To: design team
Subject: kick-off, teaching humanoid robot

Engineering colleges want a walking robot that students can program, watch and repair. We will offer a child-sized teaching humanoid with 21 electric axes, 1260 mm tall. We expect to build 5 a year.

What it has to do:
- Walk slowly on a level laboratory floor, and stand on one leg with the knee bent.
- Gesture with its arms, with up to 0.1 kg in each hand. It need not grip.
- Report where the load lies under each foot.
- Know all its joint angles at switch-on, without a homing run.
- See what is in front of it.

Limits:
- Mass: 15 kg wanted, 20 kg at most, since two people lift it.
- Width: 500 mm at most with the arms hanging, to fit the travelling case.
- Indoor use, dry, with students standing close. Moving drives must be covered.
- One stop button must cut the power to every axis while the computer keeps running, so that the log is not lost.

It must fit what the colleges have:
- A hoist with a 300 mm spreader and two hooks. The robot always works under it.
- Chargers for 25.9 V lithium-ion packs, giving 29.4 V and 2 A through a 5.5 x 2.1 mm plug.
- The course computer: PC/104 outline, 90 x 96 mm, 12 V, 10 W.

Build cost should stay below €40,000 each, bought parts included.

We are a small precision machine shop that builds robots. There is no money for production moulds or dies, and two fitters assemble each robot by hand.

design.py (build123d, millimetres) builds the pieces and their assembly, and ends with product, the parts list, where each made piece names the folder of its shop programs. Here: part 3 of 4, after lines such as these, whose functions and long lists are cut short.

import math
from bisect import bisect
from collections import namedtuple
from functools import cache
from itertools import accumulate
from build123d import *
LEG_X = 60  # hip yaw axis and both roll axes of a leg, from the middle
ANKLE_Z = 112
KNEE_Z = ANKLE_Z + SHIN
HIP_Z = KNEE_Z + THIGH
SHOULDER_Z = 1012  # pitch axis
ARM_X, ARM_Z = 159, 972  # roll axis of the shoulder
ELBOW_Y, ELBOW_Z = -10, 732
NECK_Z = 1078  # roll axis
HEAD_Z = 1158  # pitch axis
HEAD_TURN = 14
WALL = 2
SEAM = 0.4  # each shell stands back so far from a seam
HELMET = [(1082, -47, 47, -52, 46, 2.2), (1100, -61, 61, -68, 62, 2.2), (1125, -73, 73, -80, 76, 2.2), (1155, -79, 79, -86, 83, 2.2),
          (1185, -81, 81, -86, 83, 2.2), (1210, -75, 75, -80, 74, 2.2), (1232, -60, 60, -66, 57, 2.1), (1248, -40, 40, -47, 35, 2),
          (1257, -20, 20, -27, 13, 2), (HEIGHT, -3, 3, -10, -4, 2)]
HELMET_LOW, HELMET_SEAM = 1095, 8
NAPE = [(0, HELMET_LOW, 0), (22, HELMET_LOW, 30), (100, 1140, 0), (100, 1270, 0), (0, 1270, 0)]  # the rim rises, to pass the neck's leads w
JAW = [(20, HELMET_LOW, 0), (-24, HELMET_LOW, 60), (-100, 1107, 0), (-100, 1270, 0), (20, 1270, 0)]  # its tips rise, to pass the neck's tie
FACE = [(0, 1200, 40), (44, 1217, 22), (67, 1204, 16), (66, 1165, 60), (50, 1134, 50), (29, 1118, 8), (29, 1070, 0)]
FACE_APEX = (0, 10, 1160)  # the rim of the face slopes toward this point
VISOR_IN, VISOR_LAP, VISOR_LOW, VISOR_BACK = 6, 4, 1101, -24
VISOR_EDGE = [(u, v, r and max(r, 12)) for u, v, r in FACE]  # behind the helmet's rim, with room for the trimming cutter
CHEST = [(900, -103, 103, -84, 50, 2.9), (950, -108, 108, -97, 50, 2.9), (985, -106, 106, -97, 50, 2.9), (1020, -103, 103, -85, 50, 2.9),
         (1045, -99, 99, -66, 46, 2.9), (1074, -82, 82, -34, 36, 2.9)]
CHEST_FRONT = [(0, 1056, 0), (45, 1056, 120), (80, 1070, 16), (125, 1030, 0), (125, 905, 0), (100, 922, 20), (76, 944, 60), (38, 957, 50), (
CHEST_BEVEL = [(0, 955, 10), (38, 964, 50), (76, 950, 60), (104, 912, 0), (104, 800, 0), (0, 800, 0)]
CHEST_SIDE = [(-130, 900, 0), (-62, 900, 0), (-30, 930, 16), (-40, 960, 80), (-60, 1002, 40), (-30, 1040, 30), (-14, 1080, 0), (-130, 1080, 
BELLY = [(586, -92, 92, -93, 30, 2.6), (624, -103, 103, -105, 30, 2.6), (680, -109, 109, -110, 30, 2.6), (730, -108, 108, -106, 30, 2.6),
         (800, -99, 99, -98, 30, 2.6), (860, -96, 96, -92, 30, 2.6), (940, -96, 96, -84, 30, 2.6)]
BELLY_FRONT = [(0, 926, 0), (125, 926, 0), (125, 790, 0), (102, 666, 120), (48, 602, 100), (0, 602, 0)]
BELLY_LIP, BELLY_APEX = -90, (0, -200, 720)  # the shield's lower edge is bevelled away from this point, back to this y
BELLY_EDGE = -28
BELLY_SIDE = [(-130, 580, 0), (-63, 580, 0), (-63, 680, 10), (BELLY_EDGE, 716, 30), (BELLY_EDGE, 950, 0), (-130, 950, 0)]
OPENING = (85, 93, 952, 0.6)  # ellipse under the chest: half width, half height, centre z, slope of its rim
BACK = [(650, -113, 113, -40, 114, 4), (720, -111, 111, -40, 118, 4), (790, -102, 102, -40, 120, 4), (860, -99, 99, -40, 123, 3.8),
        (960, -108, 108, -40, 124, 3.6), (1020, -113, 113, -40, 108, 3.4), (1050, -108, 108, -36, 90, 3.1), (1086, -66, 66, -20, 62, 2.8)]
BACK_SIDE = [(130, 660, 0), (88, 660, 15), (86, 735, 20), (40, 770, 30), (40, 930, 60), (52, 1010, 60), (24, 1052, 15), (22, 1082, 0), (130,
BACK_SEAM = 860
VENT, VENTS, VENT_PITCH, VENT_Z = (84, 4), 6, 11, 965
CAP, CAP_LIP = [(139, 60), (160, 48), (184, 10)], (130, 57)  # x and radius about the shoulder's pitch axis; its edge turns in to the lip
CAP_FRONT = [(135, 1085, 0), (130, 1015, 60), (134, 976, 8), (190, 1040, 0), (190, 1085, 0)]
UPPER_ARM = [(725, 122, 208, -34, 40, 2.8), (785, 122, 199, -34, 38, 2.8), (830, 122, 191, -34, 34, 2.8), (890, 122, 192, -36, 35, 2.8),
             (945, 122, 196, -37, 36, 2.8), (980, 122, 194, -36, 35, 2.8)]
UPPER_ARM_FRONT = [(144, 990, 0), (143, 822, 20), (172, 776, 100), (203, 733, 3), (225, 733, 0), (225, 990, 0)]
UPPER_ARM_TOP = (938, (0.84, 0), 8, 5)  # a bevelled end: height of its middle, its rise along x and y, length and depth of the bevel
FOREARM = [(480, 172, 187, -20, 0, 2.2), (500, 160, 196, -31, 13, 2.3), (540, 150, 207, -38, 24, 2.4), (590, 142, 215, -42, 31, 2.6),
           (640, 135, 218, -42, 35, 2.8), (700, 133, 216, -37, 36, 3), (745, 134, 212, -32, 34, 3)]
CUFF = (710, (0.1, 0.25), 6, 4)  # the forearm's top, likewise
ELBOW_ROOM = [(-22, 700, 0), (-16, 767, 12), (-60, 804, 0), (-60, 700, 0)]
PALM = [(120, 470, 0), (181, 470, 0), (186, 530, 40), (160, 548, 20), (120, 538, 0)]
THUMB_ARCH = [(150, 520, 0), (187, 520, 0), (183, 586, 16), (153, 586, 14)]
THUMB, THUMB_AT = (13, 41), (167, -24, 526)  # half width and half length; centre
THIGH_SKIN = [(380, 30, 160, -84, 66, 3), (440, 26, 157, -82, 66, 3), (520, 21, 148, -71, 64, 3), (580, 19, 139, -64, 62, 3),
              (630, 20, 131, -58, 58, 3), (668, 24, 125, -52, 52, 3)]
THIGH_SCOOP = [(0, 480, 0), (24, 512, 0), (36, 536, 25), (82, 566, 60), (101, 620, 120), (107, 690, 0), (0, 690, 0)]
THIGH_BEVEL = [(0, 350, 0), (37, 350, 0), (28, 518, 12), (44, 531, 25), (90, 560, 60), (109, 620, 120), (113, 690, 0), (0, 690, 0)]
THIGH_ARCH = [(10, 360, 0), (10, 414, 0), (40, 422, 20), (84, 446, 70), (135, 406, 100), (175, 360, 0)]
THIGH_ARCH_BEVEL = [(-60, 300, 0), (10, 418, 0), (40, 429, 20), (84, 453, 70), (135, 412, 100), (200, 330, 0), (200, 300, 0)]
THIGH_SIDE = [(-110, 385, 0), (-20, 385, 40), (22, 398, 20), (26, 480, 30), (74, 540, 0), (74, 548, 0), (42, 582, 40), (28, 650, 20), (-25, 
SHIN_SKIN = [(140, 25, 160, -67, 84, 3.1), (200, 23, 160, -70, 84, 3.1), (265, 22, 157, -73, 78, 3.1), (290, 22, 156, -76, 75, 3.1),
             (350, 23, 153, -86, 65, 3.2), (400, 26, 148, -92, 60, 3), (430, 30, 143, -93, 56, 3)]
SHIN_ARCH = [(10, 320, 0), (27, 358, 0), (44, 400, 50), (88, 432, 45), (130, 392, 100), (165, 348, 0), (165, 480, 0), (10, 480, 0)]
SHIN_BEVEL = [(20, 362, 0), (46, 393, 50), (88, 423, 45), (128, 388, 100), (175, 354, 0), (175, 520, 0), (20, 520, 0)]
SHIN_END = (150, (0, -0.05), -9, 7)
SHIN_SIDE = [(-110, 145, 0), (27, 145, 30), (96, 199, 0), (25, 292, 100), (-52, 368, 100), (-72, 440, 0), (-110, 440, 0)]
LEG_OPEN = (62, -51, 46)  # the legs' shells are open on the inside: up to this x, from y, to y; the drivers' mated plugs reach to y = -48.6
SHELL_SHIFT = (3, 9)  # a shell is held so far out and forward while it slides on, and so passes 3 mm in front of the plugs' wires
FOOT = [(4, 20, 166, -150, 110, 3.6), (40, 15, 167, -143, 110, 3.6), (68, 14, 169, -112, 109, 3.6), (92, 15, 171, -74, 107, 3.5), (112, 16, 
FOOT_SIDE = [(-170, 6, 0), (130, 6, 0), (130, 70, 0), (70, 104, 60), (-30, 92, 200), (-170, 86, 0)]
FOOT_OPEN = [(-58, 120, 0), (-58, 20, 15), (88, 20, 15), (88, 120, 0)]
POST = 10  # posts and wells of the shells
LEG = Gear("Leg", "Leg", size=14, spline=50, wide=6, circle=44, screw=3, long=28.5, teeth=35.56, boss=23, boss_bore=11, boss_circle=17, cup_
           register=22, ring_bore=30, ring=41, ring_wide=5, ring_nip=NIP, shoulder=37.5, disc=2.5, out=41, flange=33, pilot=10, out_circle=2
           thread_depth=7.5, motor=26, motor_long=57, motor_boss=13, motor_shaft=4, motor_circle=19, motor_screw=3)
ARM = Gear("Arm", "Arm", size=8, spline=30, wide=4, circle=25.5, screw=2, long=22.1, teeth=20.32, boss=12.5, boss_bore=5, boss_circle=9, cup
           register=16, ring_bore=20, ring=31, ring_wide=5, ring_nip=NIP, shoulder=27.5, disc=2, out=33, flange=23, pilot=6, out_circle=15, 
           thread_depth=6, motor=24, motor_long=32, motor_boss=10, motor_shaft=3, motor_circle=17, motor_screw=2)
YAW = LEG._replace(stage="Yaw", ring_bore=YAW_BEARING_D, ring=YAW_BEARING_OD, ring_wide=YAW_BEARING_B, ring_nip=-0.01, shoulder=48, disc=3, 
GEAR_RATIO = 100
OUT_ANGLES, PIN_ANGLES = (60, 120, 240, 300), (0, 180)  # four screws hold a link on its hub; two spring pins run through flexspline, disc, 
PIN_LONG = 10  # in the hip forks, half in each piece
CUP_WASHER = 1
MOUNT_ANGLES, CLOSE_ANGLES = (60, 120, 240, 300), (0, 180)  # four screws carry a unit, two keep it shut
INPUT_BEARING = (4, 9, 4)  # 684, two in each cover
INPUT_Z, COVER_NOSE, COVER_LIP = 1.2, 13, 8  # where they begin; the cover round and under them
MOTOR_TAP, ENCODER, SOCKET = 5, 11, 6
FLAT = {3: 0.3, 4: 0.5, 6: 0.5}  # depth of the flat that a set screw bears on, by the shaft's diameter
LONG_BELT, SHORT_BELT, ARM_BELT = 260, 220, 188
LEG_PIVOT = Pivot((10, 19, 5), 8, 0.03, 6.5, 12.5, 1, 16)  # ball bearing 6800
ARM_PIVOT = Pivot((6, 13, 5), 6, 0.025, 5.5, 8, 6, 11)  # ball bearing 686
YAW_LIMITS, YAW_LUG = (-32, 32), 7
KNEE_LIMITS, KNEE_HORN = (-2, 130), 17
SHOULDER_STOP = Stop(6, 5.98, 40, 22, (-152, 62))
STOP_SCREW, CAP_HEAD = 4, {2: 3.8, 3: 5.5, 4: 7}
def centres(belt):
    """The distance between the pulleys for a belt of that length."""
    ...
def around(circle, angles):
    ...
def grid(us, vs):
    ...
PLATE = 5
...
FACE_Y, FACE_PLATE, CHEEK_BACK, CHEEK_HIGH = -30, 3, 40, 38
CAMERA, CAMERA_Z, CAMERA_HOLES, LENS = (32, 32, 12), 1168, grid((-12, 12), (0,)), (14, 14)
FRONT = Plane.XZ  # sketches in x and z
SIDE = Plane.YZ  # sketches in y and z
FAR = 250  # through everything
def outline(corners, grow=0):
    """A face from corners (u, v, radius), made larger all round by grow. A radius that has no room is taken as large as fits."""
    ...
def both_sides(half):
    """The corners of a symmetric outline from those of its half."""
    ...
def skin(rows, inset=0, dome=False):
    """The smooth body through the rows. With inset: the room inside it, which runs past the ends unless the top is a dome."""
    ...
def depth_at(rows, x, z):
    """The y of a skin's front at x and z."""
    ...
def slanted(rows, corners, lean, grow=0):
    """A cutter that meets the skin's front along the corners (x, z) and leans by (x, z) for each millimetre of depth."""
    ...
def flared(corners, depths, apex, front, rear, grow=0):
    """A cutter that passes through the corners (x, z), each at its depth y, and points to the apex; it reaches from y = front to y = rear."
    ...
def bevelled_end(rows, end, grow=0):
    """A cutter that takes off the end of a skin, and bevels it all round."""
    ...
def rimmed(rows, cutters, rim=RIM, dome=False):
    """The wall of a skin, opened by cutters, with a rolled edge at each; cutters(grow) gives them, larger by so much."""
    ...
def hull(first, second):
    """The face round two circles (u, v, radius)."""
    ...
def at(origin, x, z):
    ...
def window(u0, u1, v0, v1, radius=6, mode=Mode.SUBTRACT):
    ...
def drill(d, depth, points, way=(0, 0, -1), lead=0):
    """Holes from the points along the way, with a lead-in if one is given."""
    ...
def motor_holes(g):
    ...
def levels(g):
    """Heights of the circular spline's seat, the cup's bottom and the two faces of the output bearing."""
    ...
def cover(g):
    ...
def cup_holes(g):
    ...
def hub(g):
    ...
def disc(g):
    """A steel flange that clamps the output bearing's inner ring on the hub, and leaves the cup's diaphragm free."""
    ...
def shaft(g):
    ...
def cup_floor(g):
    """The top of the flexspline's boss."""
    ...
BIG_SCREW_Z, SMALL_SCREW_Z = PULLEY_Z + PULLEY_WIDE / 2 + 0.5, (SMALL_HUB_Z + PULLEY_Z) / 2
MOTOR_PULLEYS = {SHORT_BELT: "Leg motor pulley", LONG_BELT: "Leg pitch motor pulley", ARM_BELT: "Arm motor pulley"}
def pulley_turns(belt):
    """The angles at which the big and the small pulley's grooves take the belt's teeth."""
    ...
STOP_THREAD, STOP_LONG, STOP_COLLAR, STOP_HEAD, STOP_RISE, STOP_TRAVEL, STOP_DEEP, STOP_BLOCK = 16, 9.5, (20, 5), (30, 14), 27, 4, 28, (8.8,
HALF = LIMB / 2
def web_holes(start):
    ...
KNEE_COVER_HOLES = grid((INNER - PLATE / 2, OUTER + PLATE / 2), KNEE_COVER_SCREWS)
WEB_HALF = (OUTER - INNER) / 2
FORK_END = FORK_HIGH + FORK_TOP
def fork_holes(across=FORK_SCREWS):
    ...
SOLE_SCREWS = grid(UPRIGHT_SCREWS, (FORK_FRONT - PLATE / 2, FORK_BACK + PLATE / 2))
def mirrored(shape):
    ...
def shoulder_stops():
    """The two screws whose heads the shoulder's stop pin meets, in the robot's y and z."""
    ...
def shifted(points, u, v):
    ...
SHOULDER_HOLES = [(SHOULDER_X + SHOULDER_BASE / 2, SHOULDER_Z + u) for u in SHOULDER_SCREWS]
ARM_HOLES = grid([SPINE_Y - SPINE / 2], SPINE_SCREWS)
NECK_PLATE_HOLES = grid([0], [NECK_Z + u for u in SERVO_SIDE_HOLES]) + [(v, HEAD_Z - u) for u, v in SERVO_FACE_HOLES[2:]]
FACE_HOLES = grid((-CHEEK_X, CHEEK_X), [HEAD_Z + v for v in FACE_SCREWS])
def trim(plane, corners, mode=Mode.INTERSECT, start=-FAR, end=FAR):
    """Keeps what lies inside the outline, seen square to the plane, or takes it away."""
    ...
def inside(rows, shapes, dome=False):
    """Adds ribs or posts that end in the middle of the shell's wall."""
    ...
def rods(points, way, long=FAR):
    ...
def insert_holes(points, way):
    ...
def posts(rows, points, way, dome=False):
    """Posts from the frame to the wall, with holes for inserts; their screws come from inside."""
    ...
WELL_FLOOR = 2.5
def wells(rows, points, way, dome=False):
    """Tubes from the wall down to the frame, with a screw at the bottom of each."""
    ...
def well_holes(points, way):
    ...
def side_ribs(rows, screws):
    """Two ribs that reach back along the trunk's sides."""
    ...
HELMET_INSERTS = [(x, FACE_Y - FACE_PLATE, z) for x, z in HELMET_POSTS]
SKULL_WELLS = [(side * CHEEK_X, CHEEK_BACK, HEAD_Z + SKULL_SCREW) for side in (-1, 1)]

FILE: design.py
def make_helmet_front():
    corners = both_sides(FACE)
    depths = [depth_at(HELMET, x, z) for x, z, _ in corners]
    with BuildPart() as shell:
        add(rimmed(HELMET, lambda grow: [flared(corners, depths, FACE_APEX, -100, -10, grow)], VISOR_IN, dome=True))
        trim(SIDE, JAW)
        split(bisect_by=FRONT.offset(SEAM - HELMET_SEAM))
        posts(HELMET, HELMET_INSERTS, (0, -1, 0), True)
    return shell.part


def make_helmet_back():
    with BuildPart() as shell:
        add(skin(HELMET, 0, True))
        add(skin(HELMET, WALL, True), mode=Mode.SUBTRACT)
        trim(SIDE, NAPE)
        split(bisect_by=FRONT.offset(-HELMET_SEAM - SEAM), keep=Keep.BOTTOM)
        wells(HELMET, SKULL_WELLS, (0, 1, 0), True)
    return shell.part


def make_visor():
    """Smoked sheet, as smooth as it was cast: the camera looks through it."""
    with BuildPart() as visor:
        add(skin(HELMET, VISOR_IN + 0.1, True))
        add(skin(HELMET, VISOR_IN + WALL, True), mode=Mode.SUBTRACT)
        add(Solid.extrude(FRONT.location * outline(both_sides(VISOR_EDGE), VISOR_LAP), (0, -FAR, 0)), mode=Mode.INTERSECT)
        split(bisect_by=Plane.XY.offset(VISOR_LOW))
        split(bisect_by=FRONT.offset(-VISOR_BACK))
    return visor.part


def make_chest_shell():
    with BuildPart() as shell:
        add(rimmed(CHEST, lambda grow: [slanted(CHEST, both_sides(CHEST_BEVEL), (0, -1), grow)], rim=6))
        trim(SIDE, CHEST_SIDE)
        trim(FRONT, both_sides(CHEST_FRONT))
        side_ribs(CHEST, CHEST_SCREWS)
    return shell.part


def opening_cutter(grow=0):
    """A funnel: the rim of the opening under the chest slopes inward."""
    a, b, z, slope = OPENING
    front = BELLY[-2][3]
    with BuildPart(mode=Mode.PRIVATE) as funnel:
        for y in (front - 20, BELLY_EDGE + 5):
            with BuildSketch(Plane((0, y, z), (1, 0, 0), (0, -1, 0))):
                Ellipse(a + grow - slope * (y - front) / 3, b + grow - slope * (y - front))
        loft()
    return funnel.part


def shield_cutter(grow=0):
    """All that lies outside the bevel of the belly's lower edge."""
    block = Solid.make_box(FAR, FAR, FAR / 2, Plane((-FAR / 2, BELLY_EDGE + 3 - FAR, BELLY[0][0] - 10)))
    corners = both_sides(BELLY_FRONT)
    return block.cut(flared(corners, [BELLY_LIP] * len(corners), BELLY_APEX, -120, BELLY_EDGE + 8, -grow))


def make_belly_shell():
    with BuildPart() as shell:
        add(rimmed(BELLY, lambda grow: [opening_cutter(grow), shield_cutter(grow)]))
        trim(SIDE, BELLY_SIDE)
        trim(FRONT, both_sides(BELLY_FRONT))
        side_ribs(BELLY, BELLY_SCREWS)
    return shell.part


@cache
def back():
    with BuildPart() as shell:
        add(skin(BACK))
        add(skin(BACK, WALL), mode=Mode.SUBTRACT)
        trim(SIDE, BACK_SIDE)
    return shell.part


def back_wells(heights):
    return [(x, TRUNK_BACK + BACK_PLATE, z) for x, z in grid((-WELL_X, WELL_X), heights)]


def make_upper_back_shell():
    with BuildPart() as shell:
        add(back())
        split(bisect_by=Plane.XY.offset(BACK_SEAM + SEAM))
        wells(BACK, back_wells(UPPER_WELLS), (0, 1, 0))
        with BuildSketch(FRONT.offset(-TRUNK_BACK), mode=Mode.PRIVATE) as vents:  # air for the computer and the drivers
            with Locations((0, VENT_Z)):
                with GridLocations(0, VENT_PITCH, 1, VENTS):
                    SlotOverall(*VENT)
        extrude(vents.sketch, amount=-FAR, mode=Mode.SUBTRACT)
    return shell.part


def make_lower_back_shell():
    panel = Plane((0, PANEL_Y, PANEL_Z), (1, 0, 0), (0, 1, 0))
    corners = [(u * PANEL[0] / 2, v * PANEL[1] / 2, 12) for u, v in ((-1, -1), (1, -1), (1, 1), (-1, 1))]
    with BuildPart() as shell:
        add(back())
        split(bisect_by=Plane.XY.offset(BACK_SEAM - SEAM), keep=Keep.BOTTOM)
        pad = outline([(u * (WELL_X + 2), v, 8) for u, v in ((-1, PANEL_Z - LOWER_WELLS[0] - 8), (1, PANEL_Z - LOWER_WELLS[0] - 8), (1, PANEL[1] / 2 + 4), (-1, PANEL[1] / 2 + 4))])
        inside(BACK, [Solid.extrude(panel.offset(-PANEL_WALL).location * pad, (0, 20, 0))])  # takes a blow on the stop button to the lower screws
        wells(BACK, back_wells(LOWER_WELLS), (0, 1, 0))
        trim(panel, corners, Mode.SUBTRACT, 0)  # sunk panel for stop button, main switch and charging socket
        for d, x in ((STOP_HOLE, STOP_X), (SWITCH_HOLE, SWITCH_X), (JACK_HOLE, JACK_X)):
            drill(d, PANEL_WALL, [(x, PANEL_Y, PANEL_Z)], (0, -1, 0))
    return shell.part


def cap_body(inset=0):
    with BuildPart(mode=Mode.PRIVATE) as dome:
        with BuildSketch(FRONT):
            with BuildLine():
                arc = ThreePointArc(*[(x - inset * k / 2, SHOULDER_Z - r + inset * (1 - k / 4)) for k, (x, r) in enumerate(CAP)])
                Polyline(arc @ 1, ((arc @ 1).X, SHOULDER_Z), (CAP_LIP[0], SHOULDER_Z), (CAP_LIP[0], SHOULDER_Z - CAP_LIP[1] + inset), arc @ 0)
            make_face()
        revolve(axis=Axis((0, 0, SHOULDER_Z), (1, 0, 0)))
    return dome.part


CAP_WELLS = [(x, SHOULDER_Y + ARM_PLATE, z) for x, z in CAP_SCREWS]


@cache
def make_shoulder_cap_left():
    with BuildPart() as cap:
        add(cap_body())
        add(cap_body(WALL), mode=Mode.SUBTRACT)
        trim(FRONT, CAP_FRONT)
        boss = FRONT.offset(-SHOULDER_Y - ARM_PLATE).location * hull(*[(*point, POST / 2) for point in CAP_SCREWS])
        add(Solid.extrude(boss, (0, FAR, 0)) & cap_body(WALL / 2))
        well_holes(CAP_WELLS, (0, 1, 0))
    return cap.part


ARM_INSERTS = [(ARM_OUTER + ARM_PLATE, y, z) for y, z in ARM_POSTS]


@cache
def make_upper_arm_cover_left():
    with BuildPart() as shell:
        add(rimmed(UPPER_ARM, lambda grow: [bevelled_end(UPPER_ARM, UPPER_ARM_TOP, grow)], rim=7))
        trim(FRONT, UPPER_ARM_FRONT)
        trim(SIDE, ELBOW_ROOM, Mode.SUBTRACT)
        posts(UPPER_ARM, ARM_INSERTS, (1, 0, 0))
    return shell.part


FOREARM_WELLS = [(FOREARM_X - PLATE, y, z) for y, z in FOREARM_SCREWS]


@cache
def make_forearm_shell_left():
    with BuildPart() as shell:
        add(rimmed(FOREARM, lambda grow: [bevelled_end(FOREARM, CUFF, grow)], rim=6))
        trim(FRONT, PALM, Mode.SUBTRACT)
        trim(FRONT, THUMB_ARCH, Mode.SUBTRACT, 5)
        with BuildSketch(Plane(THUMB_AT, (1, 0, 0), (0, -1, 0))):
            Ellipse(*THUMB)
            split(bisect_by=Plane.YZ)
        revolve(axis=Axis(THUMB_AT, (0, 0, 1)))
        inside(FOREARM, rods([Vector(THUMB_AT) + Vector(2, 2, 16)], (1, 0.6, 0)))  # the thumb's root
        (y, low), (_, high) = FOREARM_SCREWS
        pad = SIDE.offset(FOREARM_X - PLATE).location * hull((y, low - POST, 12), (y, high, 9))  # lies on the bar
        inside(FOREARM, [Solid.extrude(pad, (-FAR, 0, 0))])
        with BuildSketch(SIDE.offset(FOREARM_X - PLATE)):  # the rim makes way for the bar
            window(ELBOW_Y - FOREARM_WIDE / 2 + 2, y + FOREARM_WIDE / 2, high, ELBOW_Z, 1, Mode.ADD)
        extrude(amount=PLATE, mode=Mode.SUBTRACT)
        well_holes(FOREARM_WELLS, (-1, 0, 0))
    return shell.part


def open_inside():
    x, front, rear = LEG_OPEN
    trim(Plane.XY, [(0, front, 0), (x, front, 0), (x, rear, 0), (0, rear, 0)], Mode.SUBTRACT, 0, HIP_Z + FAR)


def leg_inserts(joint_z):
    return [(LEG_X + OUTER + PLATE, v, joint_z - u) for u, v in LEG_POSTS]


def braced_posts(rows, joint_z):
    """Three posts that webs tie together, and two ribs from them round to the front wall."""
    points = leg_inserts(joint_z)
    x, spots = points[0][0], [point[1:] for point in points]
    with BuildSketch(SIDE.offset(x), mode=Mode.PRIVATE) as plan:
        for a, b in zip(spots, spots[1:] + spots[:1]):
            add(hull((*a, BRACE / 2), (*b, BRACE / 2)))
        with Locations(*spots):
            Circle(POST / 2)
    ribs = [Solid.extrude(Pos(0, 0, z - BRACE / 2) * outline([(LEG_RIB[0][0], y, 0), *LEG_RIB, (LEG_RIB[-1][0], y, 0)]), (0, 0, BRACE)) for y, z in spots[::2]]
    inside(rows, [Solid.extrude(plan.sketch.face(), (FAR, 0, 0)).fuse(*ribs)])
    insert_holes(points, (1, 0, 0))

@cache
def make_thigh_shell_left():
    with BuildPart() as shell:
        add(rimmed(THIGH_SKIN, lambda grow: [slanted(THIGH_SKIN, THIGH_BEVEL, (-0.5, 0.6), grow), slanted(THIGH_SKIN, THIGH_ARCH_BEVEL, (0, -0.7), grow)]))
        trim(FRONT, THIGH_SCOOP, Mode.SUBTRACT, 0)
        trim(SIDE, THIGH_SIDE)
        trim(FRONT, THIGH_ARCH, Mode.SUBTRACT)
        open_inside()
        braced_posts(THIGH_SKIN, HIP_Z)
    return shell.part


@cache
def make_shin_shell_left():
    with BuildPart() as shell:
        add(rimmed(SHIN_SKIN, lambda grow: [slanted(SHIN_SKIN, SHIN_BEVEL, (0, 0.9), grow), bevelled_end(SHIN_SKIN, SHIN_END, grow)]))
        trim(FRONT, SHIN_ARCH, Mode.SUBTRACT, 0)
        trim(SIDE, SHIN_SIDE)
        open_inside()
        braced_posts(SHIN_SKIN, KNEE_Z)
    return shell.part


FOOT_INSERTS = [(LEG_X + x, y, SOLE_TOP) for x, y in FOOT_POSTS]


@cache
def make_foot_shell_left():
    x, y, z = FOOT_INSERTS[-1]
    with BuildPart() as shell:
        add(skin(FOOT))
        add(skin(FOOT, WALL), mode=Mode.SUBTRACT)
        trim(SIDE, FOOT_SIDE)
        trim(SIDE, FOOT_OPEN, Mode.SUBTRACT, 0, LEG_X)
        fin = Solid.extrude(FRONT.offset(-y - WALL).location * outline([(x, z + 1, 0), (FAR, z + 1, 0), (FAR, z + 120, 0), (x, z + 14, 0)]), (0, -2 * WALL, 0))
        inside(FOOT, rods(FOOT_INSERTS[:-1], (0, 0, 1)) + [fin])
        add(rods(FOOT_INSERTS[-1:], (0, 0, 1), 20))
        insert_holes(FOOT_INSERTS, (0, 0, 1))
    return shell.part


def make_shoulder_cap_right():
    return mirrored(make_shoulder_cap_left())


def make_upper_arm_cover_right():
    return mirrored(make_upper_arm_cover_left())


def make_forearm_shell_right():
    return mirrored(make_forearm_shell_left())


def make_thigh_shell_right():
    return mirrored(make_thigh_shell_left())


def make_shin_shell_right():
    return mirrored(make_shin_shell_left())


def make_foot_shell_right():
    return mirrored(make_foot_shell_left())


# ---------------------------------------------------------------- assembly: each copy's place and body, the joints, and the order of work
X, Y, Z = Vector(1, 0, 0), Vector(0, 1, 0), Vector(0, 0, 1)
SIDES = {1: "left", -1: "right"}
PLACES, BODIES, JOINS, JOINTS, COUPLES, DRIVES, STOPS, SOCKETS, BOARD_PLACES = {}, {"trunk": []}, [], [], [], [], [], {}, {}
FLIP = Rot(180, 0, 0)


def copy(piece, place, body):
    """Enters one copy, and gives its name."""
    PLACES.setdefault(piece, []).append(place)
    name = f"{piece}-{len(PLACES[piece])}"
    BODIES.setdefault(body, []).append(name)
    return name


def put(names, way=None, travel=20):
    """A step of the order: these copies come from that way."""
    step = {"put": [names] if isinstance(names, str) else list(names)}
    return step | ({"from": list(way), "travel": travel} if way is not None else {})


def group(name, steps, way=None, travel=20):
    """Steps that are done aside, and the one that brings them in."""
    return [{"group": name, "steps": steps}, put("@" + name, way, travel)]


def up(place):
    return Plane(place).z_dir


def screws(kind, length, place, points, z, body):
    """Screws whose heads bear at the place's height z, and which come from above it."""
    return put([copy(f"{kind}x{length}", place * Pos(u, v, z), body) for u, v in points], up(place), length + 2)


def screws_at(kind, length, points, way, body):
    return put([copy(f"{kind}x{length}", Plane(point, z_dir=way).location, body) for point in points], way, length + 2)


def pins(d, length, place, points, z, body, holder):
    """Spring pins that are driven into the holder, their outer ends at the place's height z."""
    names = [copy(f"Spring pin {d}x{length}", place * Pos(u, v, z), body) for u, v in points]
    JOINS.extend([name, holder, "press"] for name in names)
    return put(names, up(place), length + 2)


def stop_pin(stop, point, way, body, holder):
    """A dowel pin that is pressed into the holder from that way, until its end lies at the point. Gives the step and the pin."""
    name = copy(f"Stop pin {stop.pin}x{stop.long}", Plane(point, z_dir=way).location, body)
    JOINS.append([name, holder, "press"])
    return put(name, way, 12), name


def stops(drive, limits, piece, others):
    STOPS.extend({"joint": drive.name, "at": end, "between": [piece, other]} for end, other in zip(limits, others))


def set_screw(d, length, place, radius, z, body, travel):
    """It bears on a shaft of that radius, along the place's x."""
    return put(copy(f"Set screw M{d}x{length}", place * Pos(radius + length, 0, z) * Rot(0, 90, 0), body), Plane(place).x_dir, travel)


def bearing(kind, place, inner_body, outer_body, shaft, join="press"):
    """Both rings of a bearing, the inner one fast on the shaft: by the join, or else clamped."""
    inner, outer = copy(f"{kind} inner ring", place, inner_body), copy(f"{kind} outer ring", place, outer_body)
    if join:
        JOINS.append([inner, shaft, join])
    return inner, outer


def hinge(name, on, moves, point, axis, limits=None):
    JOINTS.append({"name": name, "type": "hinge", "on": on, "moves": moves, "at": list(point), "axis": list(axis)} | ({"range": list(limits)} if limits else {}))


# Motor times ratio, of which belt and gear pass 0.66 in the legs and 0.6 in the arms; a neck servo is rated at a fifth of its stall torque.
# Legs: 57 mN m rated and 104 mN m at the driver's 4 A. Standing on one leg asks up to 13.5 N m of the hip roll and 10 of the bent knee; the ankle gives 12 at the end of a stride.
RATINGS = {SHORT_BELT: {"rated": 14, "peak": 25.5, "speed": 135}, LONG_BELT: {"rated": 11.2, "peak": 20.5, "speed": 170},
           ARM_BELT: {"rated": 2.1, "peak": 4.8, "speed": 150}, "neck": {"rated": 0.5, "peak": 2.5, "speed": 300}}
OUTPUT_STAGE = ("gear housing", "output hub", "clamp disc", "retaining ring")


class Drive:
    """One axis: motor, belt and gear unit on the carrier, the hub on the driven link. Its methods give the steps that build it."""

    def __init__(self, name, g, belt, place, hub_x, carrier, driven, axis, limits, carrier_moves=False, plate=PLATE):
        self.name, self.g, self.belt, self.place, self.carrier, self.driven, self.plate = name, g, belt, place, carrier, driven, plate
        self.way, self.motor_place = up(place), place * Pos(centres(belt), 0)
        big_turn, small_turn = pulley_turns(belt)
        self.input_place, self.rotor_place = place * Rot(0, 0, big_turn), self.motor_place * Rot(0, 0, small_turn)
        self.hub_place = at(place.position, hub_x, self.way)
        self.unit_place = self.hub_place if g is YAW else place  # the yaw's stop lugs stand square to the hip bridge
        self.input, self.rotor = f"{name} input", f"{name} rotor"
        self.ratio = GEAR_RATIO * round(self.way.dot(axis)) * (1 if carrier_moves else -1)
        hinge(name, *((driven, carrier) if carrier_moves else (carrier, driven)), place.position - self.way * g.out, axis, limits)

    def part(self, piece, body, place=None):
        return copy(f"{self.g.stage if piece in OUTPUT_STAGE else self.g.name} {piece}", place or self.unit_place, body)

    def gear_unit(self, way=None):
        g, place, z, cap = self.g, self.unit_place, self.way, f"Cap screw M{self.g.screw}"
        seat = Pos(0, 0, levels(g)[0])
        hub, disc, spreader = [self.part(piece, self.driven, self.hub_place) for piece in ("output hub", "clamp disc", "cup washer")]
        cup = self.part("flexspline", self.driven, self.hub_place * seat)
        rings = bearing(f"{g.stage} output bearing", place * Pos(0, 0, levels(g)[3]), self.driven, self.carrier, hub, "press" if g.ring_nip > 0 else None)
        self.housing, retaining, cover = [self.part(piece, self.carrier) for piece in ("gear housing", "retaining ring", "gear cover")]
        spline = self.part("circular spline", self.carrier, place * seat)
        shaft, wave = self.part("input shaft", self.input, self.input_place), self.part("wave generator", self.input, self.input_place * seat)
        small = [bearing("Input bearing", place * Pos(0, 0, INPUT_Z + k * INPUT_BEARING[2]), self.input, self.carrier, shaft) for k in (0, 1)]
        JOINS.extend([[rings[1], self.housing, "press"]] * (g.ring_nip > 0) + [[outer, cover, "press"] for _, outer in small])
        hinge(self.input, self.carrier, self.input, place.position, z)
        COUPLES.append({"follows": self.input, "drive": self.name, "ratio": self.ratio, "between": [wave, cup], "unit": True})
        output = [put(hub), pins(g.pin, g.pin_long, self.hub_place * FLIP, around(g.pin_circle, PIN_ANGLES), g.pin_long - cup_floor(g) + 0.2, self.driven, hub),
                  put(rings, z, 12), put(disc, z, 8), put(cup, z, 5), put(spreader, z, g.long),
                  screws(f"Cap screw M{g.cup_screw}", {4: 16, 2: 10}[g.cup_screw], self.hub_place, cup_holes(g), cup_floor(g) + CUP_WASHER, self.driven) | {"travel": g.long + 12}]
        generator = [put(shaft), put(wave, -z, 14), *[set_screw(g.set_screw, g.set_screw + 1, self.input_place * Rot(0, 0, angle), g.shaft / 2 - flat, -g.hub_high / 2, self.input, 20)
                                                      for angle, flat in ((0, FLAT[g.shaft]), (-90, 0))]]
        # The bearings go into the open cover; then the shaft is pressed in by its lower end, up to its collar, with the inner rings on an anvil.
        lid = [put(cover), *[put(rings, z, 12) for rings in small], *group(f"{self.name} generator", generator, -z, 26)]
        return group(f"{self.name} unit", [
            put(self.housing), *group(f"{self.name} output", output, -z, g.out + YAW_LUG * (g is YAW)), put(retaining, -z, 14), put(spline, z, 14), *group(f"{self.name} cover", lid, z, 14),
            screws(cap, {3: 16, 2: 12}[g.screw], place, around(g.circle, CLOSE_ANGLES), 0, self.carrier)], way, 12)

    def hub_screws(self, thick):
        g = self.g
        return screws(f"Cap screw M{g.screw}", {YAW: 16, LEG: 14, ARM: 12}[g], self.hub_place * FLIP, around(g.out_circle, OUT_ANGLES), g.out + thick, self.driven)

    def mount_screws(self):
        g = self.g
        return screws(f"Cap screw M{g.screw}", {3: 20, 2: 16}[g.screw], self.unit_place, around(g.circle, MOUNT_ANGLES), self.plate, self.carrier)

    def motor(self, socket):
        """socket: the way that the encoder's socket faces."""
        case, encoder = self.part("motor", self.carrier, self.motor_place), self.part("encoder", self.carrier, at(self.motor_place.position, socket, self.way))
        SOCKETS[self.name] = self.motor_place.position - self.way * (self.g.motor_long + ENCODER / 2) + socket * (self.g.motor + SOCKET) / 2
        rotor = self.part("motor rotor", self.rotor, self.rotor_place)
        hinge(self.rotor, self.carrier, self.rotor, self.motor_place.position, self.way)
        DRIVES.append({"joint": self.name, "by": [case, rotor], **RATINGS[self.belt], "brake": False})
        return [put([case, rotor, encoder], -self.way, 21), screws(f"Cap screw M{self.g.motor_screw}", 8, self.motor_place, motor_holes(self.g), self.plate, self.carrier)]

    def belt_stage(self, sideways=None):
        """sideways: where the big and the small pulley come from, if something stands over them.
        The slack belt is hooked round the big pulley and slid over the small one's open end; then the motor is drawn back in its slots."""
        big, small = copy("Driven pulley", self.input_place, self.input), copy(MOTOR_PULLEYS[self.belt], self.rotor_place, self.rotor)
        on_flat = lambda d: d / 2 - FLAT[d]
        belt = copy(f"Belt {self.belt} mm", self.place, self.carrier)
        COUPLES.append({"follows": self.rotor, "drive": self.input, "between": [small, big], "belt": belt})
        pulleys = [put(name) | {"path": [list(self.way * 15), list(way)]} for name, way in zip((big, small), sideways)] if sideways else [put([big, small], self.way, 15)]
        return [*pulleys, set_screw(3, 4, self.input_place, on_flat(INPUT_BEARING[0]), BIG_SCREW_Z, self.input, 22),
                set_screw(3, 4, self.rotor_place, on_flat(self.g.motor_shaft), SMALL_SCREW_Z, self.rotor, 8), put(belt, self.way, 12)]


def pivot(g, point, way, block, body, fork):
    """A stud pressed into the block, and the bearing on it. Gives the steps and the outer ring."""
    p, place = (LEG_PIVOT if g is LEG else ARM_PIVOT), Plane(point, z_dir=way).location
    stud = copy(f"{g.name} pivot stud", place, body)
    rings = bearing(f"{g.name} pivot bearing", place * Pos(0, 0, p.collar_long), body, fork, stud)
    JOINS.append([stud, block, "press"])
    return [put(stud, way, 10), put(rings, way, 8)], rings[1]


def over(ring, piece, place, body, way):
    """A plate whose seat goes over a bearing's outer ring."""
    plate = copy(piece, place, body)
    JOINS.extend([name, plate, "press"] for name in ring)
    return put(plate, way, 10)


def board(role, piece, place, body, length, points=BOARD_HOLES):
    """A board on spacers; the place is on the plate that carries it."""
    BOARD_PLACES[role] = place
    name = copy(piece, place * Pos(0, 0, SPACER), body)
    return [put([copy("Spacer", place * Pos(*hole), body) for hole in points], up(place), 8), put(name, up(place), 8),
            screws("Button screw M3", length, place, points, SPACER + BOARD_THICK, body)]


def sided(points, s):
    return [Vector(s * x, y, z) for x, y, z in points]


def with_inserts(piece, place, points, way, body):
    """The steps that set a shell's inserts; the posts run from the points along the way."""
    shell = copy(piece, place, body)
    inserts = [copy("Insert", Plane(point, z_dir=-way).location, body) for point in points]
    JOINS.extend([insert, shell, "press"] for insert in inserts)  # knurled, and melted in with a hot tip
    return [put(shell), put(inserts, -way, 6)]


def leg(s):
    """The steps that build a leg up to its yaw unit, and that unit's drive."""
    side, x, out = SIDES[s], s * LEG_X, X * s
    fork, hip_cross, thigh, shin, ankle_cross, foot = [f"{side} {link}" for link in ("hip fork", "hip cross", "thigh", "shin", "ankle cross", "foot")]
    outer_at = lambda z, way: at((x + s * OUTER, 0, z), way, out)
    inner_at = lambda z: at((x + s * (INNER - PLATE), 0, z), -Z, out)
    back_at = lambda z, way: at((x, FORK_BACK, z), way, Y)
    front_at = lambda z, way: at((x, FORK_FRONT - PLATE, z), way, Y)
    yaw = Drive(f"{side} hip yaw", YAW, SHORT_BELT, Pos(x, 0, PELVIS_Z) * Rot(0, 0, -90 - s * YAW_ANGLE), Y, "trunk", fork, Z * s, YAW_LIMITS)
    hip_roll = Drive(f"{side} hip roll", LEG, SHORT_BELT, back_at(HIP_Z, Z), Z, fork, hip_cross, Y * -s, (-20, 40))
    hip_pitch = Drive(f"{side} hip pitch", LEG, LONG_BELT, outer_at(HIP_Z, -Z), Z, thigh, hip_cross, X, (-100, 30), True)
    knee = Drive(f"{side} knee", LEG, LONG_BELT, outer_at(KNEE_Z, Z), Z, thigh, shin, X, KNEE_LIMITS)
    ankle_pitch = Drive(f"{side} ankle pitch", LEG, LONG_BELT, outer_at(ANKLE_Z, Z), Z, shin, ankle_cross, X, (-40, 40))
    ankle_roll = Drive(f"{side} ankle roll", LEG, SHORT_BELT, back_at(ANKLE_Z, -Z), Z, foot, ankle_cross, Y * -s, (-20, 20), True)

    def gimbal(z, body, roll, pitch):
        cross = copy("Cross", Pos(x, 0, z) * Rot(0, 90 - 90 * s, 0), body)
        inner, inner_ring = pivot(LEG, (x + s * LUG_X, 0, z), -out, cross, body, pitch.carrier)
        front, front_ring = pivot(LEG, (x, CROSS_NOSE, z), -Y, cross, body, roll.carrier)
        steps = [put(cross), *roll.gear_unit(Y), roll.hub_screws(CROSS_BACK) | {"travel": 75}, *pitch.gear_unit(out), pitch.hub_screws(LUG) | {"travel": 45}, *inner, *front]
        return group(f"{body} with units", steps, -out, 25) + [pitch.mount_screws()], inner_ring, front_ring

    def webs(z, start, body):
        steps = []
        for way in (-1, 1):
            place = at((x + s * (INNER + WEB_HALF), way * (WEB_Y - WEB / 2), z - start), X * way, Y * way)
            steps.append(put(copy("Leg web", place, body), Y * way, 15))
        return steps + [screws("Button screw M3", 12, outer_at(z, -Z), web_holes(start), PLATE, body)]

    def driver(z, start, body):
        return board(body, "Leg driver board", at((x + s * (INNER + WEB_HALF), -WEB_Y - WEB / 2, z - start - WEB_LONG / 2), X, -Y), body, 12)

    def shell(name, z, body):
        points = sided(leg_inserts(z), s)
        aside, bring = group(f"{side} {name}", with_inserts(f"{name.capitalize()} {side}", Location(), points, out, body))
        return [aside, bring | {"path": [list(out * SHELL_SHIFT[0] - Y * SHELL_SHIFT[1]), list(out * 150)]},
                screws_at("Button screw M3", 10, [point - out * PLATE for point in points], -out, body) | {"travel": 100}]

    def ankle_cover(piece, u):
        _, high, thick = ANKLE_COVER
        place = at((x + s * u, -HALF, ANKLE_Z + high / 2), out, -Y)
        return [put(copy(piece, place, shin), -Y, 10), screws("Button screw M3", 8, place, grid([0], [z - high / 2 for z in COVER_SCREWS]), thick, shin)]

    def leaf(name, u, v):
        place = Pos(x + s * u, v, TREAD[1])
        spring = copy("Sensor leaf", place, foot)
        treads, sensors, pucks = [[copy(piece, place * Pos(end * LEAF_SPAN / 2, 0, z), foot) for end in (-1, 1)]
                                  for piece, z in (("Sole pad", -TREAD[1]), ("Force sensor", LEAF_THIN), ("Sensor puck", LEAF_THIN + FORCE_SENSOR[1]))]
        JOINS.extend([*pair, "glue"] for pair in [*grid(treads + sensors, [spring]), *zip(pucks, sensors)])
        return group(f"{side} {name}", [put(spring), put(treads, -Z, 5), put(sensors, Z, 5), put(pucks, Z, 5)], -Z, 10) + [screws("Countersunk screw M3", 8, place * FLIP, LEAF_SCREWS, 0, foot)]

    hip_steps, hip_inner, hip_front = gimbal(HIP_Z, hip_cross, hip_roll, hip_pitch)
    ankle_steps, ankle_inner, ankle_front = gimbal(ANKLE_Z, ankle_cross, ankle_roll, ankle_pitch)
    block = copy("Knee block", Pos(x, 0, KNEE_Z) * Rot(0, 0, 90 - 90 * s), shin)
    knee_pivot, knee_inner = pivot(LEG, (x + s * LUG_X, 0, KNEE_Z), -out, block, shin, thigh)
    sole_at, rib_holes_at = Pos(x, 0, 0), [(x + s * RIB_X, z + SOLE_TOP) for z in RIB_SCREWS]
    sole = copy(f"Sole {side}", sole_at, foot)
    bridge = copy("Hip bridge", Pos(x, 0, HIP_Z + FORK_END), fork)
    thigh_outer = copy("Thigh outer plate", at((x + s * OUTER - PLATE * (s < 0), 0, HIP_Z), -Z, X), thigh)
    shin_outer = copy("Shin outer plate", outer_at(KNEE_Z, -Z), shin)
    fork_fixing = lambda place, z: [pins(LEG.pin, PIN_LONG, place, fork_holes(FORK_PINS), z, fork, bridge), screws("Button screw M3", 12, place, fork_holes(), z, fork)]
    clamp_at = at((x, FORK_FRONT - PLATE, HIP_Z - CLAMP_DROP), Z, -Y)
    steps = [
        put(thigh_outer), *hip_steps,
        *group(f"{side} knee block with unit", [put(block), *knee.gear_unit(out), knee.hub_screws(LUG) | {"travel": 45}, *knee_pivot], -out, 25), knee.mount_screws(),
        put(shin_outer, out, 10), screws("Button screw M3", 12, outer_at(KNEE_Z, -Z), KNEE_SCREWS, PLATE, shin), *ankle_steps,
        *hip_pitch.motor(-Y), *knee.motor(-Y), *ankle_pitch.motor(-Y), *webs(HIP_Z, THIGH_WEB, thigh), *webs(KNEE_Z, SHIN_WEB, shin),
        over([hip_inner, knee_inner], "Thigh inner plate", inner_at(HIP_Z), thigh, -out), screws("Button screw M3", 12, inner_at(HIP_Z) * FLIP, web_holes(THIGH_WEB), 0, thigh),
        over([ankle_inner], "Shin inner plate", inner_at(KNEE_Z), shin, -out), screws("Button screw M3", 12, inner_at(KNEE_Z) * FLIP, web_holes(SHIN_WEB) + KNEE_SCREWS, 0, shin),
        *hip_pitch.belt_stage(), *knee.belt_stage(), *ankle_pitch.belt_stage(), *driver(HIP_Z, THIGH_WEB, thigh), *driver(KNEE_Z, SHIN_WEB, shin),
        *ankle_cover("Ankle cover", OUTER + PLATE / 2), *ankle_cover("Ankle guard", INNER - PLATE / 2),
        put(copy("Knee cover", at((x, -HALF - WALL / 2, KNEE_Z), out, Y * -s), thigh), -Y, 10),
        screws_at("Button screw M3", 8, [(x + s * u, -HALF - WALL, KNEE_Z + v) for u, v in KNEE_COVER_HOLES], -Y, thigh),
        # the foot
        put(copy("Foot back plate", back_at(ANKLE_Z, -Z), foot), Y, 25), ankle_roll.mount_screws(), *ankle_roll.motor(Z),
        put(copy("Foot rib", at((x + s * RIB_X, 0, SOLE_TOP), Y, X), foot), out, 15),
        screws_at("Button screw M3", 12, [(u, FORK_BACK + PLATE, z) for u, z in rib_holes_at], Y, foot),
        over([ankle_front], "Foot front plate", front_at(ANKLE_Z, -Z), foot, -Y),
        screws_at("Button screw M3", 12, [(u, FORK_FRONT - PLATE, z) for u, z in rib_holes_at], -Y, foot), *ankle_roll.belt_stage(),
        # the hip fork
        put(copy("Hip back plate", back_at(HIP_Z, Z), fork), Y, 25), hip_roll.mount_screws(), *hip_roll.motor(-out),
        *group(f"{side} bridge with unit", [put(bridge), *yaw.gear_unit(Z), yaw.hub_screws(FORK_TOP)], Z, 15),
        *fork_fixing(back_at(HIP_Z, Z), PLATE),
        over([hip_front], "Hip front plate", front_at(HIP_Z, Z), fork, -Y), *fork_fixing(front_at(HIP_Z, Z) * FLIP, 0),
        *hip_roll.belt_stage(), put(copy("Loom clamp", clamp_at, fork), -Y, 10), screws("Button screw M3", 12, clamp_at, CLAMP_SCREWS, CLAMP[2], fork),
        # shells and sole
        *shell("thigh shell", HIP_Z, thigh), *shell("shin shell", KNEE_Z, shin),
        *group(f"{side} shoe", [*with_inserts(f"Foot shell {side}", Location(), sided(FOOT_INSERTS, s), Z, foot), put(sole, -Z, 12),
                                screws_at("Countersunk screw M3", 12, [point - Z * SOLE for point in sided(FOOT_INSERTS, s)], -Z, foot)], -Z, 115),
        screws("Countersunk screw M3", 12, sole_at * FLIP, [(u, -v) for u, v in SOLE_SCREWS], -SOLE_Z, foot), *leaf("toe", *LEAVES[0]), *leaf("heel", *LEAVES[1])]
    stops(yaw, YAW_LIMITS, bridge, [yaw.housing] * 2)
    stops(knee, KNEE_LIMITS, thigh_outer, [shin_outer])
    return steps, yaw


def arm(s, stop_screws):
    """The steps that build an arm up to its pitch unit, and that unit's drive."""
    side, out = SIDES[s], X * s
    shoulder, upper, fore = [f"{side} {link}" for link in ("shoulder", "upper arm", "forearm")]
    lean = lambda angle, way: Z * math.cos(math.radians(angle)) + way * math.sin(math.radians(angle))
    across = lambda near, thick: at((near if s > 0 else -near - thick, 0, 0), Y, X)  # for a plate that begins so far from the middle
    pitch = Drive(f"{side} shoulder pitch", ARM, ARM_BELT, at((s * TRUNK_X, 0, SHOULDER_Z), -Z, -out), Z, "trunk", shoulder, X, SHOULDER_STOP.limits)
    roll = Drive(f"{side} shoulder roll", ARM, ARM_BELT, at((s * ARM_X, SHOULDER_Y, ARM_Z), lean(ROLL_ANGLE, -out), Y), Z, shoulder, upper, Y * -s, (0, 90), plate=ARM_PLATE)
    elbow = Drive(f"{side} elbow", ARM, ARM_BELT, at((s * ARM_OUTER, ELBOW_Y, ELBOW_Z), lean(ELBOW_ANGLE, Y), out), Z, upper, fore, X, (-120, 0), plate=ARM_PLATE)
    spine = copy("Arm spine", at((s * ARM_X, SPINE_Y, ARM_Z), -Z, Y), upper)
    front, front_ring = pivot(ARM, (s * ARM_X, SPINE_Y - SPINE, ARM_Z), -Y, spine, upper, shoulder)
    on_side = lambda x, points: [Vector(s * x, y, z) for y, z in points]
    on_face = lambda y, points: [Vector(s * x, y, z) for x, z in points]
    inserts = sided(ARM_INSERTS, s)
    base = copy("Shoulder base", at((s * SHOULDER_X, 0, SHOULDER_Z), Z, -out), shoulder)
    pinning, pin = stop_pin(SHOULDER_STOP, (s * (SHOULDER_X + SHOULDER_BASE), 0, SHOULDER_Z - SHOULDER_STOP.radius), -out, shoulder, base)
    stops(pitch, SHOULDER_STOP.limits, pin, stop_screws)
    steps = [
        put(spine), *roll.gear_unit(Y), roll.hub_screws(SPINE), *front,
        put(copy("Arm outer plate", across(ARM_OUTER, ARM_PLATE), upper), out, 10), screws_at("Button screw M3", 10, on_side(ARM_OUTER + ARM_PLATE, ARM_HOLES), out, upper),
        *elbow.gear_unit(-out), elbow.mount_screws(), *elbow.motor(Y), *elbow.belt_stage(),
        put(copy("Forearm bar", across(FOREARM_X - PLATE, PLATE), fore), -out, 10), elbow.hub_screws(PLATE),
        put(copy("Arm inner plate", across(ARM_X - SPINE_HALF - ARM_INNER, ARM_INNER), upper), -out, 10),
        screws_at("Button screw M3", 10, on_side(ARM_X - SPINE_HALF - ARM_INNER, ARM_HOLES), -out, upper),
        *group(f"{side} arm cover", with_inserts(f"Upper arm cover {side}", Location(), inserts, out, upper), out, 60),
        screws_at("Button screw M3", 8, [point - out * ARM_PLATE for point in inserts], -out, upper) | {"travel": 50},
        put(copy(f"Forearm shell {side}", Location(), fore)) | {"path": [list(-out), list(-Z * 90)]}, screws_at("Button screw M3", 6, [point - out * WELL_FLOOR for point in sided(FOREARM_WELLS, s)], -out, fore),
        put(copy("Shoulder back plate", at((0, SHOULDER_Y + (s < 0) * ARM_PLATE, 0), out, Y * -s), shoulder), Y, 25), roll.mount_screws(), *roll.motor(-Z),
        *group(f"{side} shoulder base with unit", [put(base), pinning, *pitch.gear_unit(-out), pitch.hub_screws(SHOULDER_BASE)], -out, 15),
        screws_at("Button screw M3", 10, on_face(SHOULDER_Y + ARM_PLATE, SHOULDER_HOLES), Y, shoulder),
        over([front_ring], f"Shoulder front plate {side}", at((0, -SHOULDER_Y, 0), X, -Y), shoulder, -Y),
        screws_at("Button screw M3", 12, on_face(-SHOULDER_Y - PLATE, SHOULDER_HOLES), -Y, shoulder), *roll.belt_stage(),
        put(copy(f"Shoulder cap {side}", Location(), shoulder), Z, 70),
        screws_at("Button screw M3", 6, [point + Y * WELL_FLOOR for point in sided(CAP_WELLS, s)], Y, shoulder) | {"travel": 35}]
    return steps, pitch


TURN = Rot(0, 0, HEAD_TURN)


def servo(name, place, horn_place, case_body, horn_body, on, moves, limits):
    case, horn = copy("Servo case", place, case_body), copy("Servo horn", horn_place, horn_body)
    hinge(name, on, moves, place.position, up(place), limits)
    DRIVES.append({"joint": name, "by": [case, horn], **RATINGS["neck"], "brake": False})
    return case, horn


def neck_and_head():
    """The steps that build the deck with all that stands on it."""
    ahead, left = -Plane(TURN).y_dir, Plane(TURN).x_dir
    yaw_at, roll_at, pitch_at = at((0, 0, DECK_Z), Y, Z), TURN * at((0, SERVO / 2, NECK_Z), Z, Y), TURN * at((SERVO / 2, 0, HEAD_Z), -Z, X)
    yaw = servo("neck yaw", yaw_at, TURN * Pos(0, 0, DECK_Z), "trunk", "neck yoke", "trunk", "neck yoke", (-60 - HEAD_TURN, 60 - HEAD_TURN))
    roll = servo("neck roll", roll_at, roll_at, "neck", "neck yoke", "neck yoke", "neck", (-NECK_TILT, NECK_TILT))
    STOPS.extend({"joint": "neck roll", "at": end, "between": [f"Neck plate-{k}", f"Neck tie-{3 - k}"]} for k, end in ((1, -NECK_TILT), (2, NECK_TILT)))
    pitch = servo("neck pitch", pitch_at, pitch_at, "neck", "head", "neck", "head", (-20, 20))
    journal = Pos(0, 0, -SERVO - HORN_HIGH + 1) * FLIP
    roll_rings = bearing("Leg pivot bearing", roll_at * journal, "neck", "neck yoke", roll[0], "glue")  # retaining compound: a servo bears no press
    pitch_rings = bearing("Leg pivot bearing", pitch_at * journal, "neck", "head", pitch[0], "glue")
    horn_screws = lambda place, thick, body: screws("Cap screw M2", 10 if thick > PLATE else 8, place, HORN_HOLES, HORN_HIGH + thick, body)
    front_at, back_at = TURN * at((0, -YOKE - PLATE, NECK_Z), -X, Y), TURN * at((0, YOKE + PLATE, NECK_Z), X, -Y)
    yoke_screws = lambda place: screws("Button screw M3", 12, place * FLIP, grid(NECK_SCREWS, [NECK_Z - NECK_BASE_Z - NECK_BASE / 2]), 0, "neck yoke")
    tie_screws = lambda place: screws("Button screw M3", 12, place * FLIP, [(u, -v) for u, v in NECK_TIES], 0, "neck yoke")
    face_at = TURN * at((0, FACE_Y, 0), X, -Y)
    inserts = [(TURN * Pos(point)).position for point in HELMET_INSERTS]
    helmet = with_inserts("Helmet front", TURN, inserts, ahead, "head")
    visor = copy("Visor", TURN, "head")
    JOINS.append([visor, helmet[0]["put"][0], "glue"])
    neck = [put(roll), put(roll_rings, ahead, 8)]
    for way in (1, -1):
        plate_at = TURN * at((way * SERVO / 2, 0, 0), Y * way, X * way)
        neck += [put(copy("Neck plate", plate_at, "neck"), left * way, 8), *([put(pitch, Z, 15)] if way > 0 else []), screws("Button screw M2.5", 8, plate_at, NECK_PLATE_HOLES, NECK_PLATE, "neck")]
    neck += [put(pitch_rings, -left, 8), put(copy("Neck back plate", back_at, "neck yoke"), -ahead, 8), horn_screws(roll_at, PLATE, "neck yoke")]
    face = [put(copy("Face plate", face_at, "head")), put(copy("Camera", face_at * Pos(0, CAMERA_Z, FACE_PLATE), "head"), ahead, 8),
            screws("Button screw M3", 8, face_at * FLIP, shifted(CAMERA_HOLES, 0, -CAMERA_Z), 0, "head")]
    steps = [
        put(copy("Deck", Pos(0, 0, DECK_Z), "trunk")), put([copy("Eye bolt", at((s * EYE_X, EYE_Y, DECK_Z + DECK), Y, Z), "trunk") for s in SIDES], Z, 15),
        put([copy("Eye nut", Pos(s * EYE_X, EYE_Y, DECK_Z) * FLIP, "trunk") for s in SIDES], -Z, 12),
        put(copy("Grommet", Pos(0, NECK_LOOM, DECK_Z), "trunk"), Z, 8), put(yaw, -Z, 12), screws("Button screw M2.5", 8, yaw_at, SERVO_FACE_HOLES, DECK, "trunk"),
        put(copy("Neck base", TURN * Pos(0, 0, NECK_BASE_Z + NECK_BASE) * FLIP, "neck yoke"), Z, 8), horn_screws(TURN * Pos(0, 0, DECK_Z), NECK_BASE, "neck yoke"),
        *group("neck servos", neck, Z, 15), yoke_screws(back_at), put([copy("Neck tie", back_at * Pos(u, v, PLATE), "neck yoke") for u, v in NECK_TIES], ahead, 10), tie_screws(back_at),
        over([roll_rings[1]], "Neck front plate", front_at, "neck yoke", ahead), yoke_screws(front_at), tie_screws(front_at),
        put(copy("Head horn cheek", TURN * at((YOKE + PLATE, 0, HEAD_Z), -Y, -X), "head"), left, 8), horn_screws(pitch_at, PLATE, "head"),
        over([pitch_rings[1]], "Head pivot cheek", TURN * at((-YOKE - PLATE, 0, HEAD_Z), Y, X), "head", -left),
        *group("face", face, ahead, 10), screws("Button screw M3", 10, face_at, FACE_HOLES, FACE_PLATE, "head")]
    shells = [*group("helmet", [*helmet, put(visor, -ahead, 100)], ahead, 80), screws_at("Button screw M3", 8, [point - ahead * FACE_PLATE for point in inserts], -ahead, "head"),
              put(copy("Helmet back", TURN, "head"), -ahead, 60),
              screws_at("Button screw M3", 8, [(TURN * Pos(point)).position - ahead * WELL_FLOOR for point in SKULL_WELLS], -ahead, "head") | {"travel": 60}]
    return steps, shells

def robot():
    """The order of assembly of the whole."""
    pelvis_at = Pos(0, 0, PELVIS_Z)
    pelvis = copy("Pelvis plate", pelvis_at, "trunk")
    steps = [put(pelvis), put(copy("Gyro", Pos(0, GYRO_Y, TRUNK_Z), "trunk"), Z, 8),
             screws("Button screw M3", 10, pelvis_at * FLIP, shifted(GYRO_HOLES, 0, -GYRO_Y), 0, "trunk")]
    for s in SIDES:
        steps += [put(copy("Trunk side", at((s * FRAME_X + PLATE / 2, 0, 0), Y, X), "trunk"), Z, 10),
                  screws_at("Button screw M3", 12, [(s * FRAME_X, y, PELVIS_Z) for y in PELVIS_SCREWS], -Z, "trunk")]
    for s, side in SIDES.items():
        leg_steps, yaw = leg(s)
        steps += [*yaw.motor(Y), *group(f"{side} leg", leg_steps, -Z, 25), yaw.mount_screws(), *yaw.belt_stage((X * s * 60, Y * -50)),
                  put(copy("Yaw guard", at((s * TRUNK_X, GUARD_Y, TRUNK_Z), Y * s, X * s), "trunk"), X * s, 10),
                  screws_at("Button screw M3", 8, [(s * (TRUNK_X + SHELL_RIB), y, z) for y, z in GUARD_SCREWS], X * s, "trunk")]
    front_at, back_at = at((0, TRUNK_FRONT, 0), X, -Y), at((0, TRUNK_BACK + BACK_PLATE, 0), X, -Y)
    pack_at = front_at * Pos(0, BATTERY_Z) * FLIP
    case = with_inserts("Battery case", pack_at, [(pack_at * Pos(hole)).position for hole in BATTERY_HOLES], Y, "trunk")
    foam = [copy("Foam strip", pack_at * Pos(0, side * (BATTERY[1] / 2 - 6), BATTERY[2] + FOAM_ROOM), "trunk") for side in (-1, 1)]
    JOINS.extend([strip, "Battery case-1", "glue"] for strip in foam)
    front = [put(copy("Trunk front plate", front_at, "trunk")), put(copy("Distance sensor", front_at * Pos(0, RANGER_Z, FRONT_PLATE), "trunk"), -Y, 8),
             screws("Button screw M3", 6, front_at, shifted(RANGER_HOLES, 0, RANGER_Z), FRONT_PLATE + RANGER_FLANGE[2], "trunk"),
             put(copy("Battery", pack_at, "trunk"), Y, 8), *group("battery case", [*case, put(foam, -Y, 75)], Y, 75),
             screws("Button screw M3", 8, front_at, shifted(BATTERY_HOLES, 0, BATTERY_Z), FRONT_PLATE, "trunk"),
             *board("elbows", "Arm driver board", at((0, TRUNK_FRONT, ELBOW_BOARD_Z), -X, Y), "trunk", 10)]
    computer_holes = shifted(COMPUTER_HOLES, 0, COMPUTER_Z)
    back = [put(copy("Trunk back plate", back_at, "trunk")), put([copy("Spacer", back_at * Pos(u, v, BACK_PLATE), "trunk") for u, v in computer_holes], -Y, 8),
            put(copy("Computer", back_at * Pos(0, COMPUTER_Z, BACK_PLATE + SPACER), "trunk"), -Y, 8),
            screws("Button screw M3", 16, back_at * FLIP, [(u, -v) for u, v in computer_holes], 0, "trunk")]
    for name, (x, z) in TRUNK_BOARDS.items():
        back += board(name, "Leg driver board" if "hip" in name else "Arm driver board", at((x, TRUNK_BACK + BACK_PLATE, z), Z, Y), "trunk", 10)
    back += board("power", "Power board", at((0, TRUNK_BACK + BACK_PLATE, POWER_BOARD_Z), Z, Y), "trunk", 10, POWER_HOLES)
    ribs = lambda points: [screws_at("Button screw M3", 8, [(s * (TRUNK_X + SHELL_RIB), y, z) for y, z in points], X * s, "trunk") for s in SIDES]
    steps += [*group("front", front, -Y, 80), screws("Button screw M3", 10, front_at, grid((-FRAME_X, FRAME_X), FRONT_SCREWS), FRONT_PLATE, "trunk"),
              put(copy("Belly shell", Location(), "trunk"), -Y, 80), *ribs(BELLY_SCREWS), put(copy("Chest shell", Location(), "trunk"), -Y, 80), *ribs(CHEST_SCREWS)]
    for s, side in SIDES.items():
        stop_screws = screws_at(f"Cap screw M{STOP_SCREW}", 6, [(s * TRUNK_X, y, z) for y, z in shoulder_stops()], X * s, "trunk")
        arm_steps, pitch = arm(s, stop_screws["put"])
        steps += [stop_screws, *pitch.motor(Y), *group(f"{side} arm", arm_steps, X * s, 25), pitch.mount_screws(), *pitch.belt_stage()]
    neck, helmet = neck_and_head()
    stop_at, switch_at, jack_at = [at((x, PANEL_Y, PANEL_Z), X, Y) for x in (STOP_X, SWITCH_X, JACK_X)]
    stop = copy("Stop button", stop_at, "trunk"), copy("Stop button head", stop_at, "stop button")
    JOINTS.append({"name": "stop button", "type": "slide", "on": "trunk", "moves": "stop button", "at": list(stop_at.position), "axis": list(-Y), "range": [0, STOP_TRAVEL], "holds_by": list(stop)})
    panel = [put(copy("Lower back shell", Location(), "trunk")), put(stop, Y, 40), put(copy("Stop button nut", stop_at * Pos(0, 0, WALL - PANEL_WALL), "trunk"), -Y, 12), put(copy("Stop button contacts", stop_at, "trunk"), -Y, 12),
             put(copy("Main switch", switch_at, "trunk"), Y, 30), put(copy("Main switch nut", switch_at, "trunk"), -Y, 30),
             put(copy("Charging socket", jack_at, "trunk"), Y, 20), put(copy("Charging socket nut", jack_at, "trunk"), -Y, 20)]
    back_screws = lambda heights: screws_at("Button screw M3", 6, [Vector(point) + Y * WELL_FLOOR for point in back_wells(heights)], Y, "trunk") | {"travel": 60}
    return steps + [
        *group("back", back, Y, 30), screws("Button screw M3", 10, back_at * FLIP, grid((-FRAME_X, FRAME_X), [-z for z in BACK_SCREWS]), 0, "trunk"),
        *group("deck", neck, Z, 50), screws("Button screw M3", 10, Pos(0, 0, DECK_Z), grid((-FRAME_X, FRAME_X), DECK_SCREWS), DECK, "trunk"),
        *group("lower back", panel, Y, 80), back_screws(LOWER_WELLS), put(copy("Upper back shell", Location(), "trunk"), Y, 90), back_screws(UPPER_WELLS), *helmet]


STANCE, STRIDE, PROP = (0, 0, -16, 32, -16, 0), (14, 7, -38, 76, -24, -7), (0, -4, -4, 24, -20, 4)  # a leg's angles from the hip down


def pose(left_leg, right_leg, left_arm, right_arm, neck):
    leg_axes, arm_axes = ("hip yaw", "hip roll", "hip pitch", "knee", "ankle pitch", "ankle roll"), ("shoulder pitch", "shoulder roll", "elbow")
    names = [f"{side} {axis}" for axes in (leg_axes, arm_axes) for side in SIDES.values() for axis in axes] + ["neck yaw", "neck roll", "neck pitch"]
    return dict(zip(names, left_leg + right_leg + left_arm + right_arm + neck))


def copies(name, piece):
    return [place * piece for place in PLACES[name]]


# ---------------------------------------------------------------- cables, their ways
# Flat leads are single silicone wires laced side by side, and d is their thickness.
BATTERY_CABLE = 5.5  # flat, 2 x 6 mm2
POWER_CABLE = 2.3  # flat, 4 x 0.8 mm2, two wires a pole
MOTOR_CABLE = 2  # legs: flat, 2 x 0.5 mm2 and four thin wires for the encoder
ARM_CABLE, BUS_CABLE, SOLE_CABLE = 3, 3, 3  # round, 0.14 mm2 a core
NECK_CABLE = 3.5  # round, 0.5 mm2 a pole: the neck's servos, and the charger's lead
THIN_CABLE, TAIL_CABLE = 2.5, 1.5
LOOMS = {"power": POWER_CABLE, "bus": BUS_CABLE}
BEND = 3.1  # radius in diameters
LOOP_X, LOOP_RADII, LOOP_TURN, LOOP_TIE = (83.5, 103), (28.5, 32), 235, 145  # the shoulder's rolling loop; angles from the top, over the back


def cable(d, *runs):
    """A cable from runs (body, corner, corner, ...) that lie on their bodies and are rounded at the corners; between two runs it hangs free over a joint."""
    through = []
    for body, *corners in runs:
        points = [Vector(corner) for corner in corners]
        ways = [(b - a).normalized() for a, b in zip(points, points[1:])]
        marks = [(points[0], ways[0])]
        for point, before, after in zip(points[1:], ways, ways[1:]):
            leg = BEND * d * math.tan(math.radians(before.get_angle(after)) / 2)
            marks += [(point - before * leg, before), (point + after * leg, after)]
        marks.append((points[-1], ways[-1]))
        through += [[body, [round(c, 2) for c in point], [round(c, 4) for c in way]] for k, (point, way) in enumerate(marks) if not k or (point - marks[k - 1][0]).length > 0.5]
    return {"d": d, "finish": "black rubber", "through": through}


def plug(place, spots, name, d, rise=0):
    """A socket on the board at that place, and the corner where its cable turns: it runs straight through the mated plug, and bends only above it."""
    high = next(high for kind, high in PLUG_HIGH.items() if kind in name)
    return [(place * Pos(*spots[name], SPACER + BOARD_THICK + z)).position for z in (CONTACT_Z, high + BEND * d + rise)]


def driver_plug(board, name, d, rise=0):
    return plug(BOARD_PLACES[board], DRIVER_PLUGS, name, d, rise)


def power_plug(name, d, rise=0):
    return plug(BOARD_PLACES["power"], POWER_PLUGS, name, d, rise)
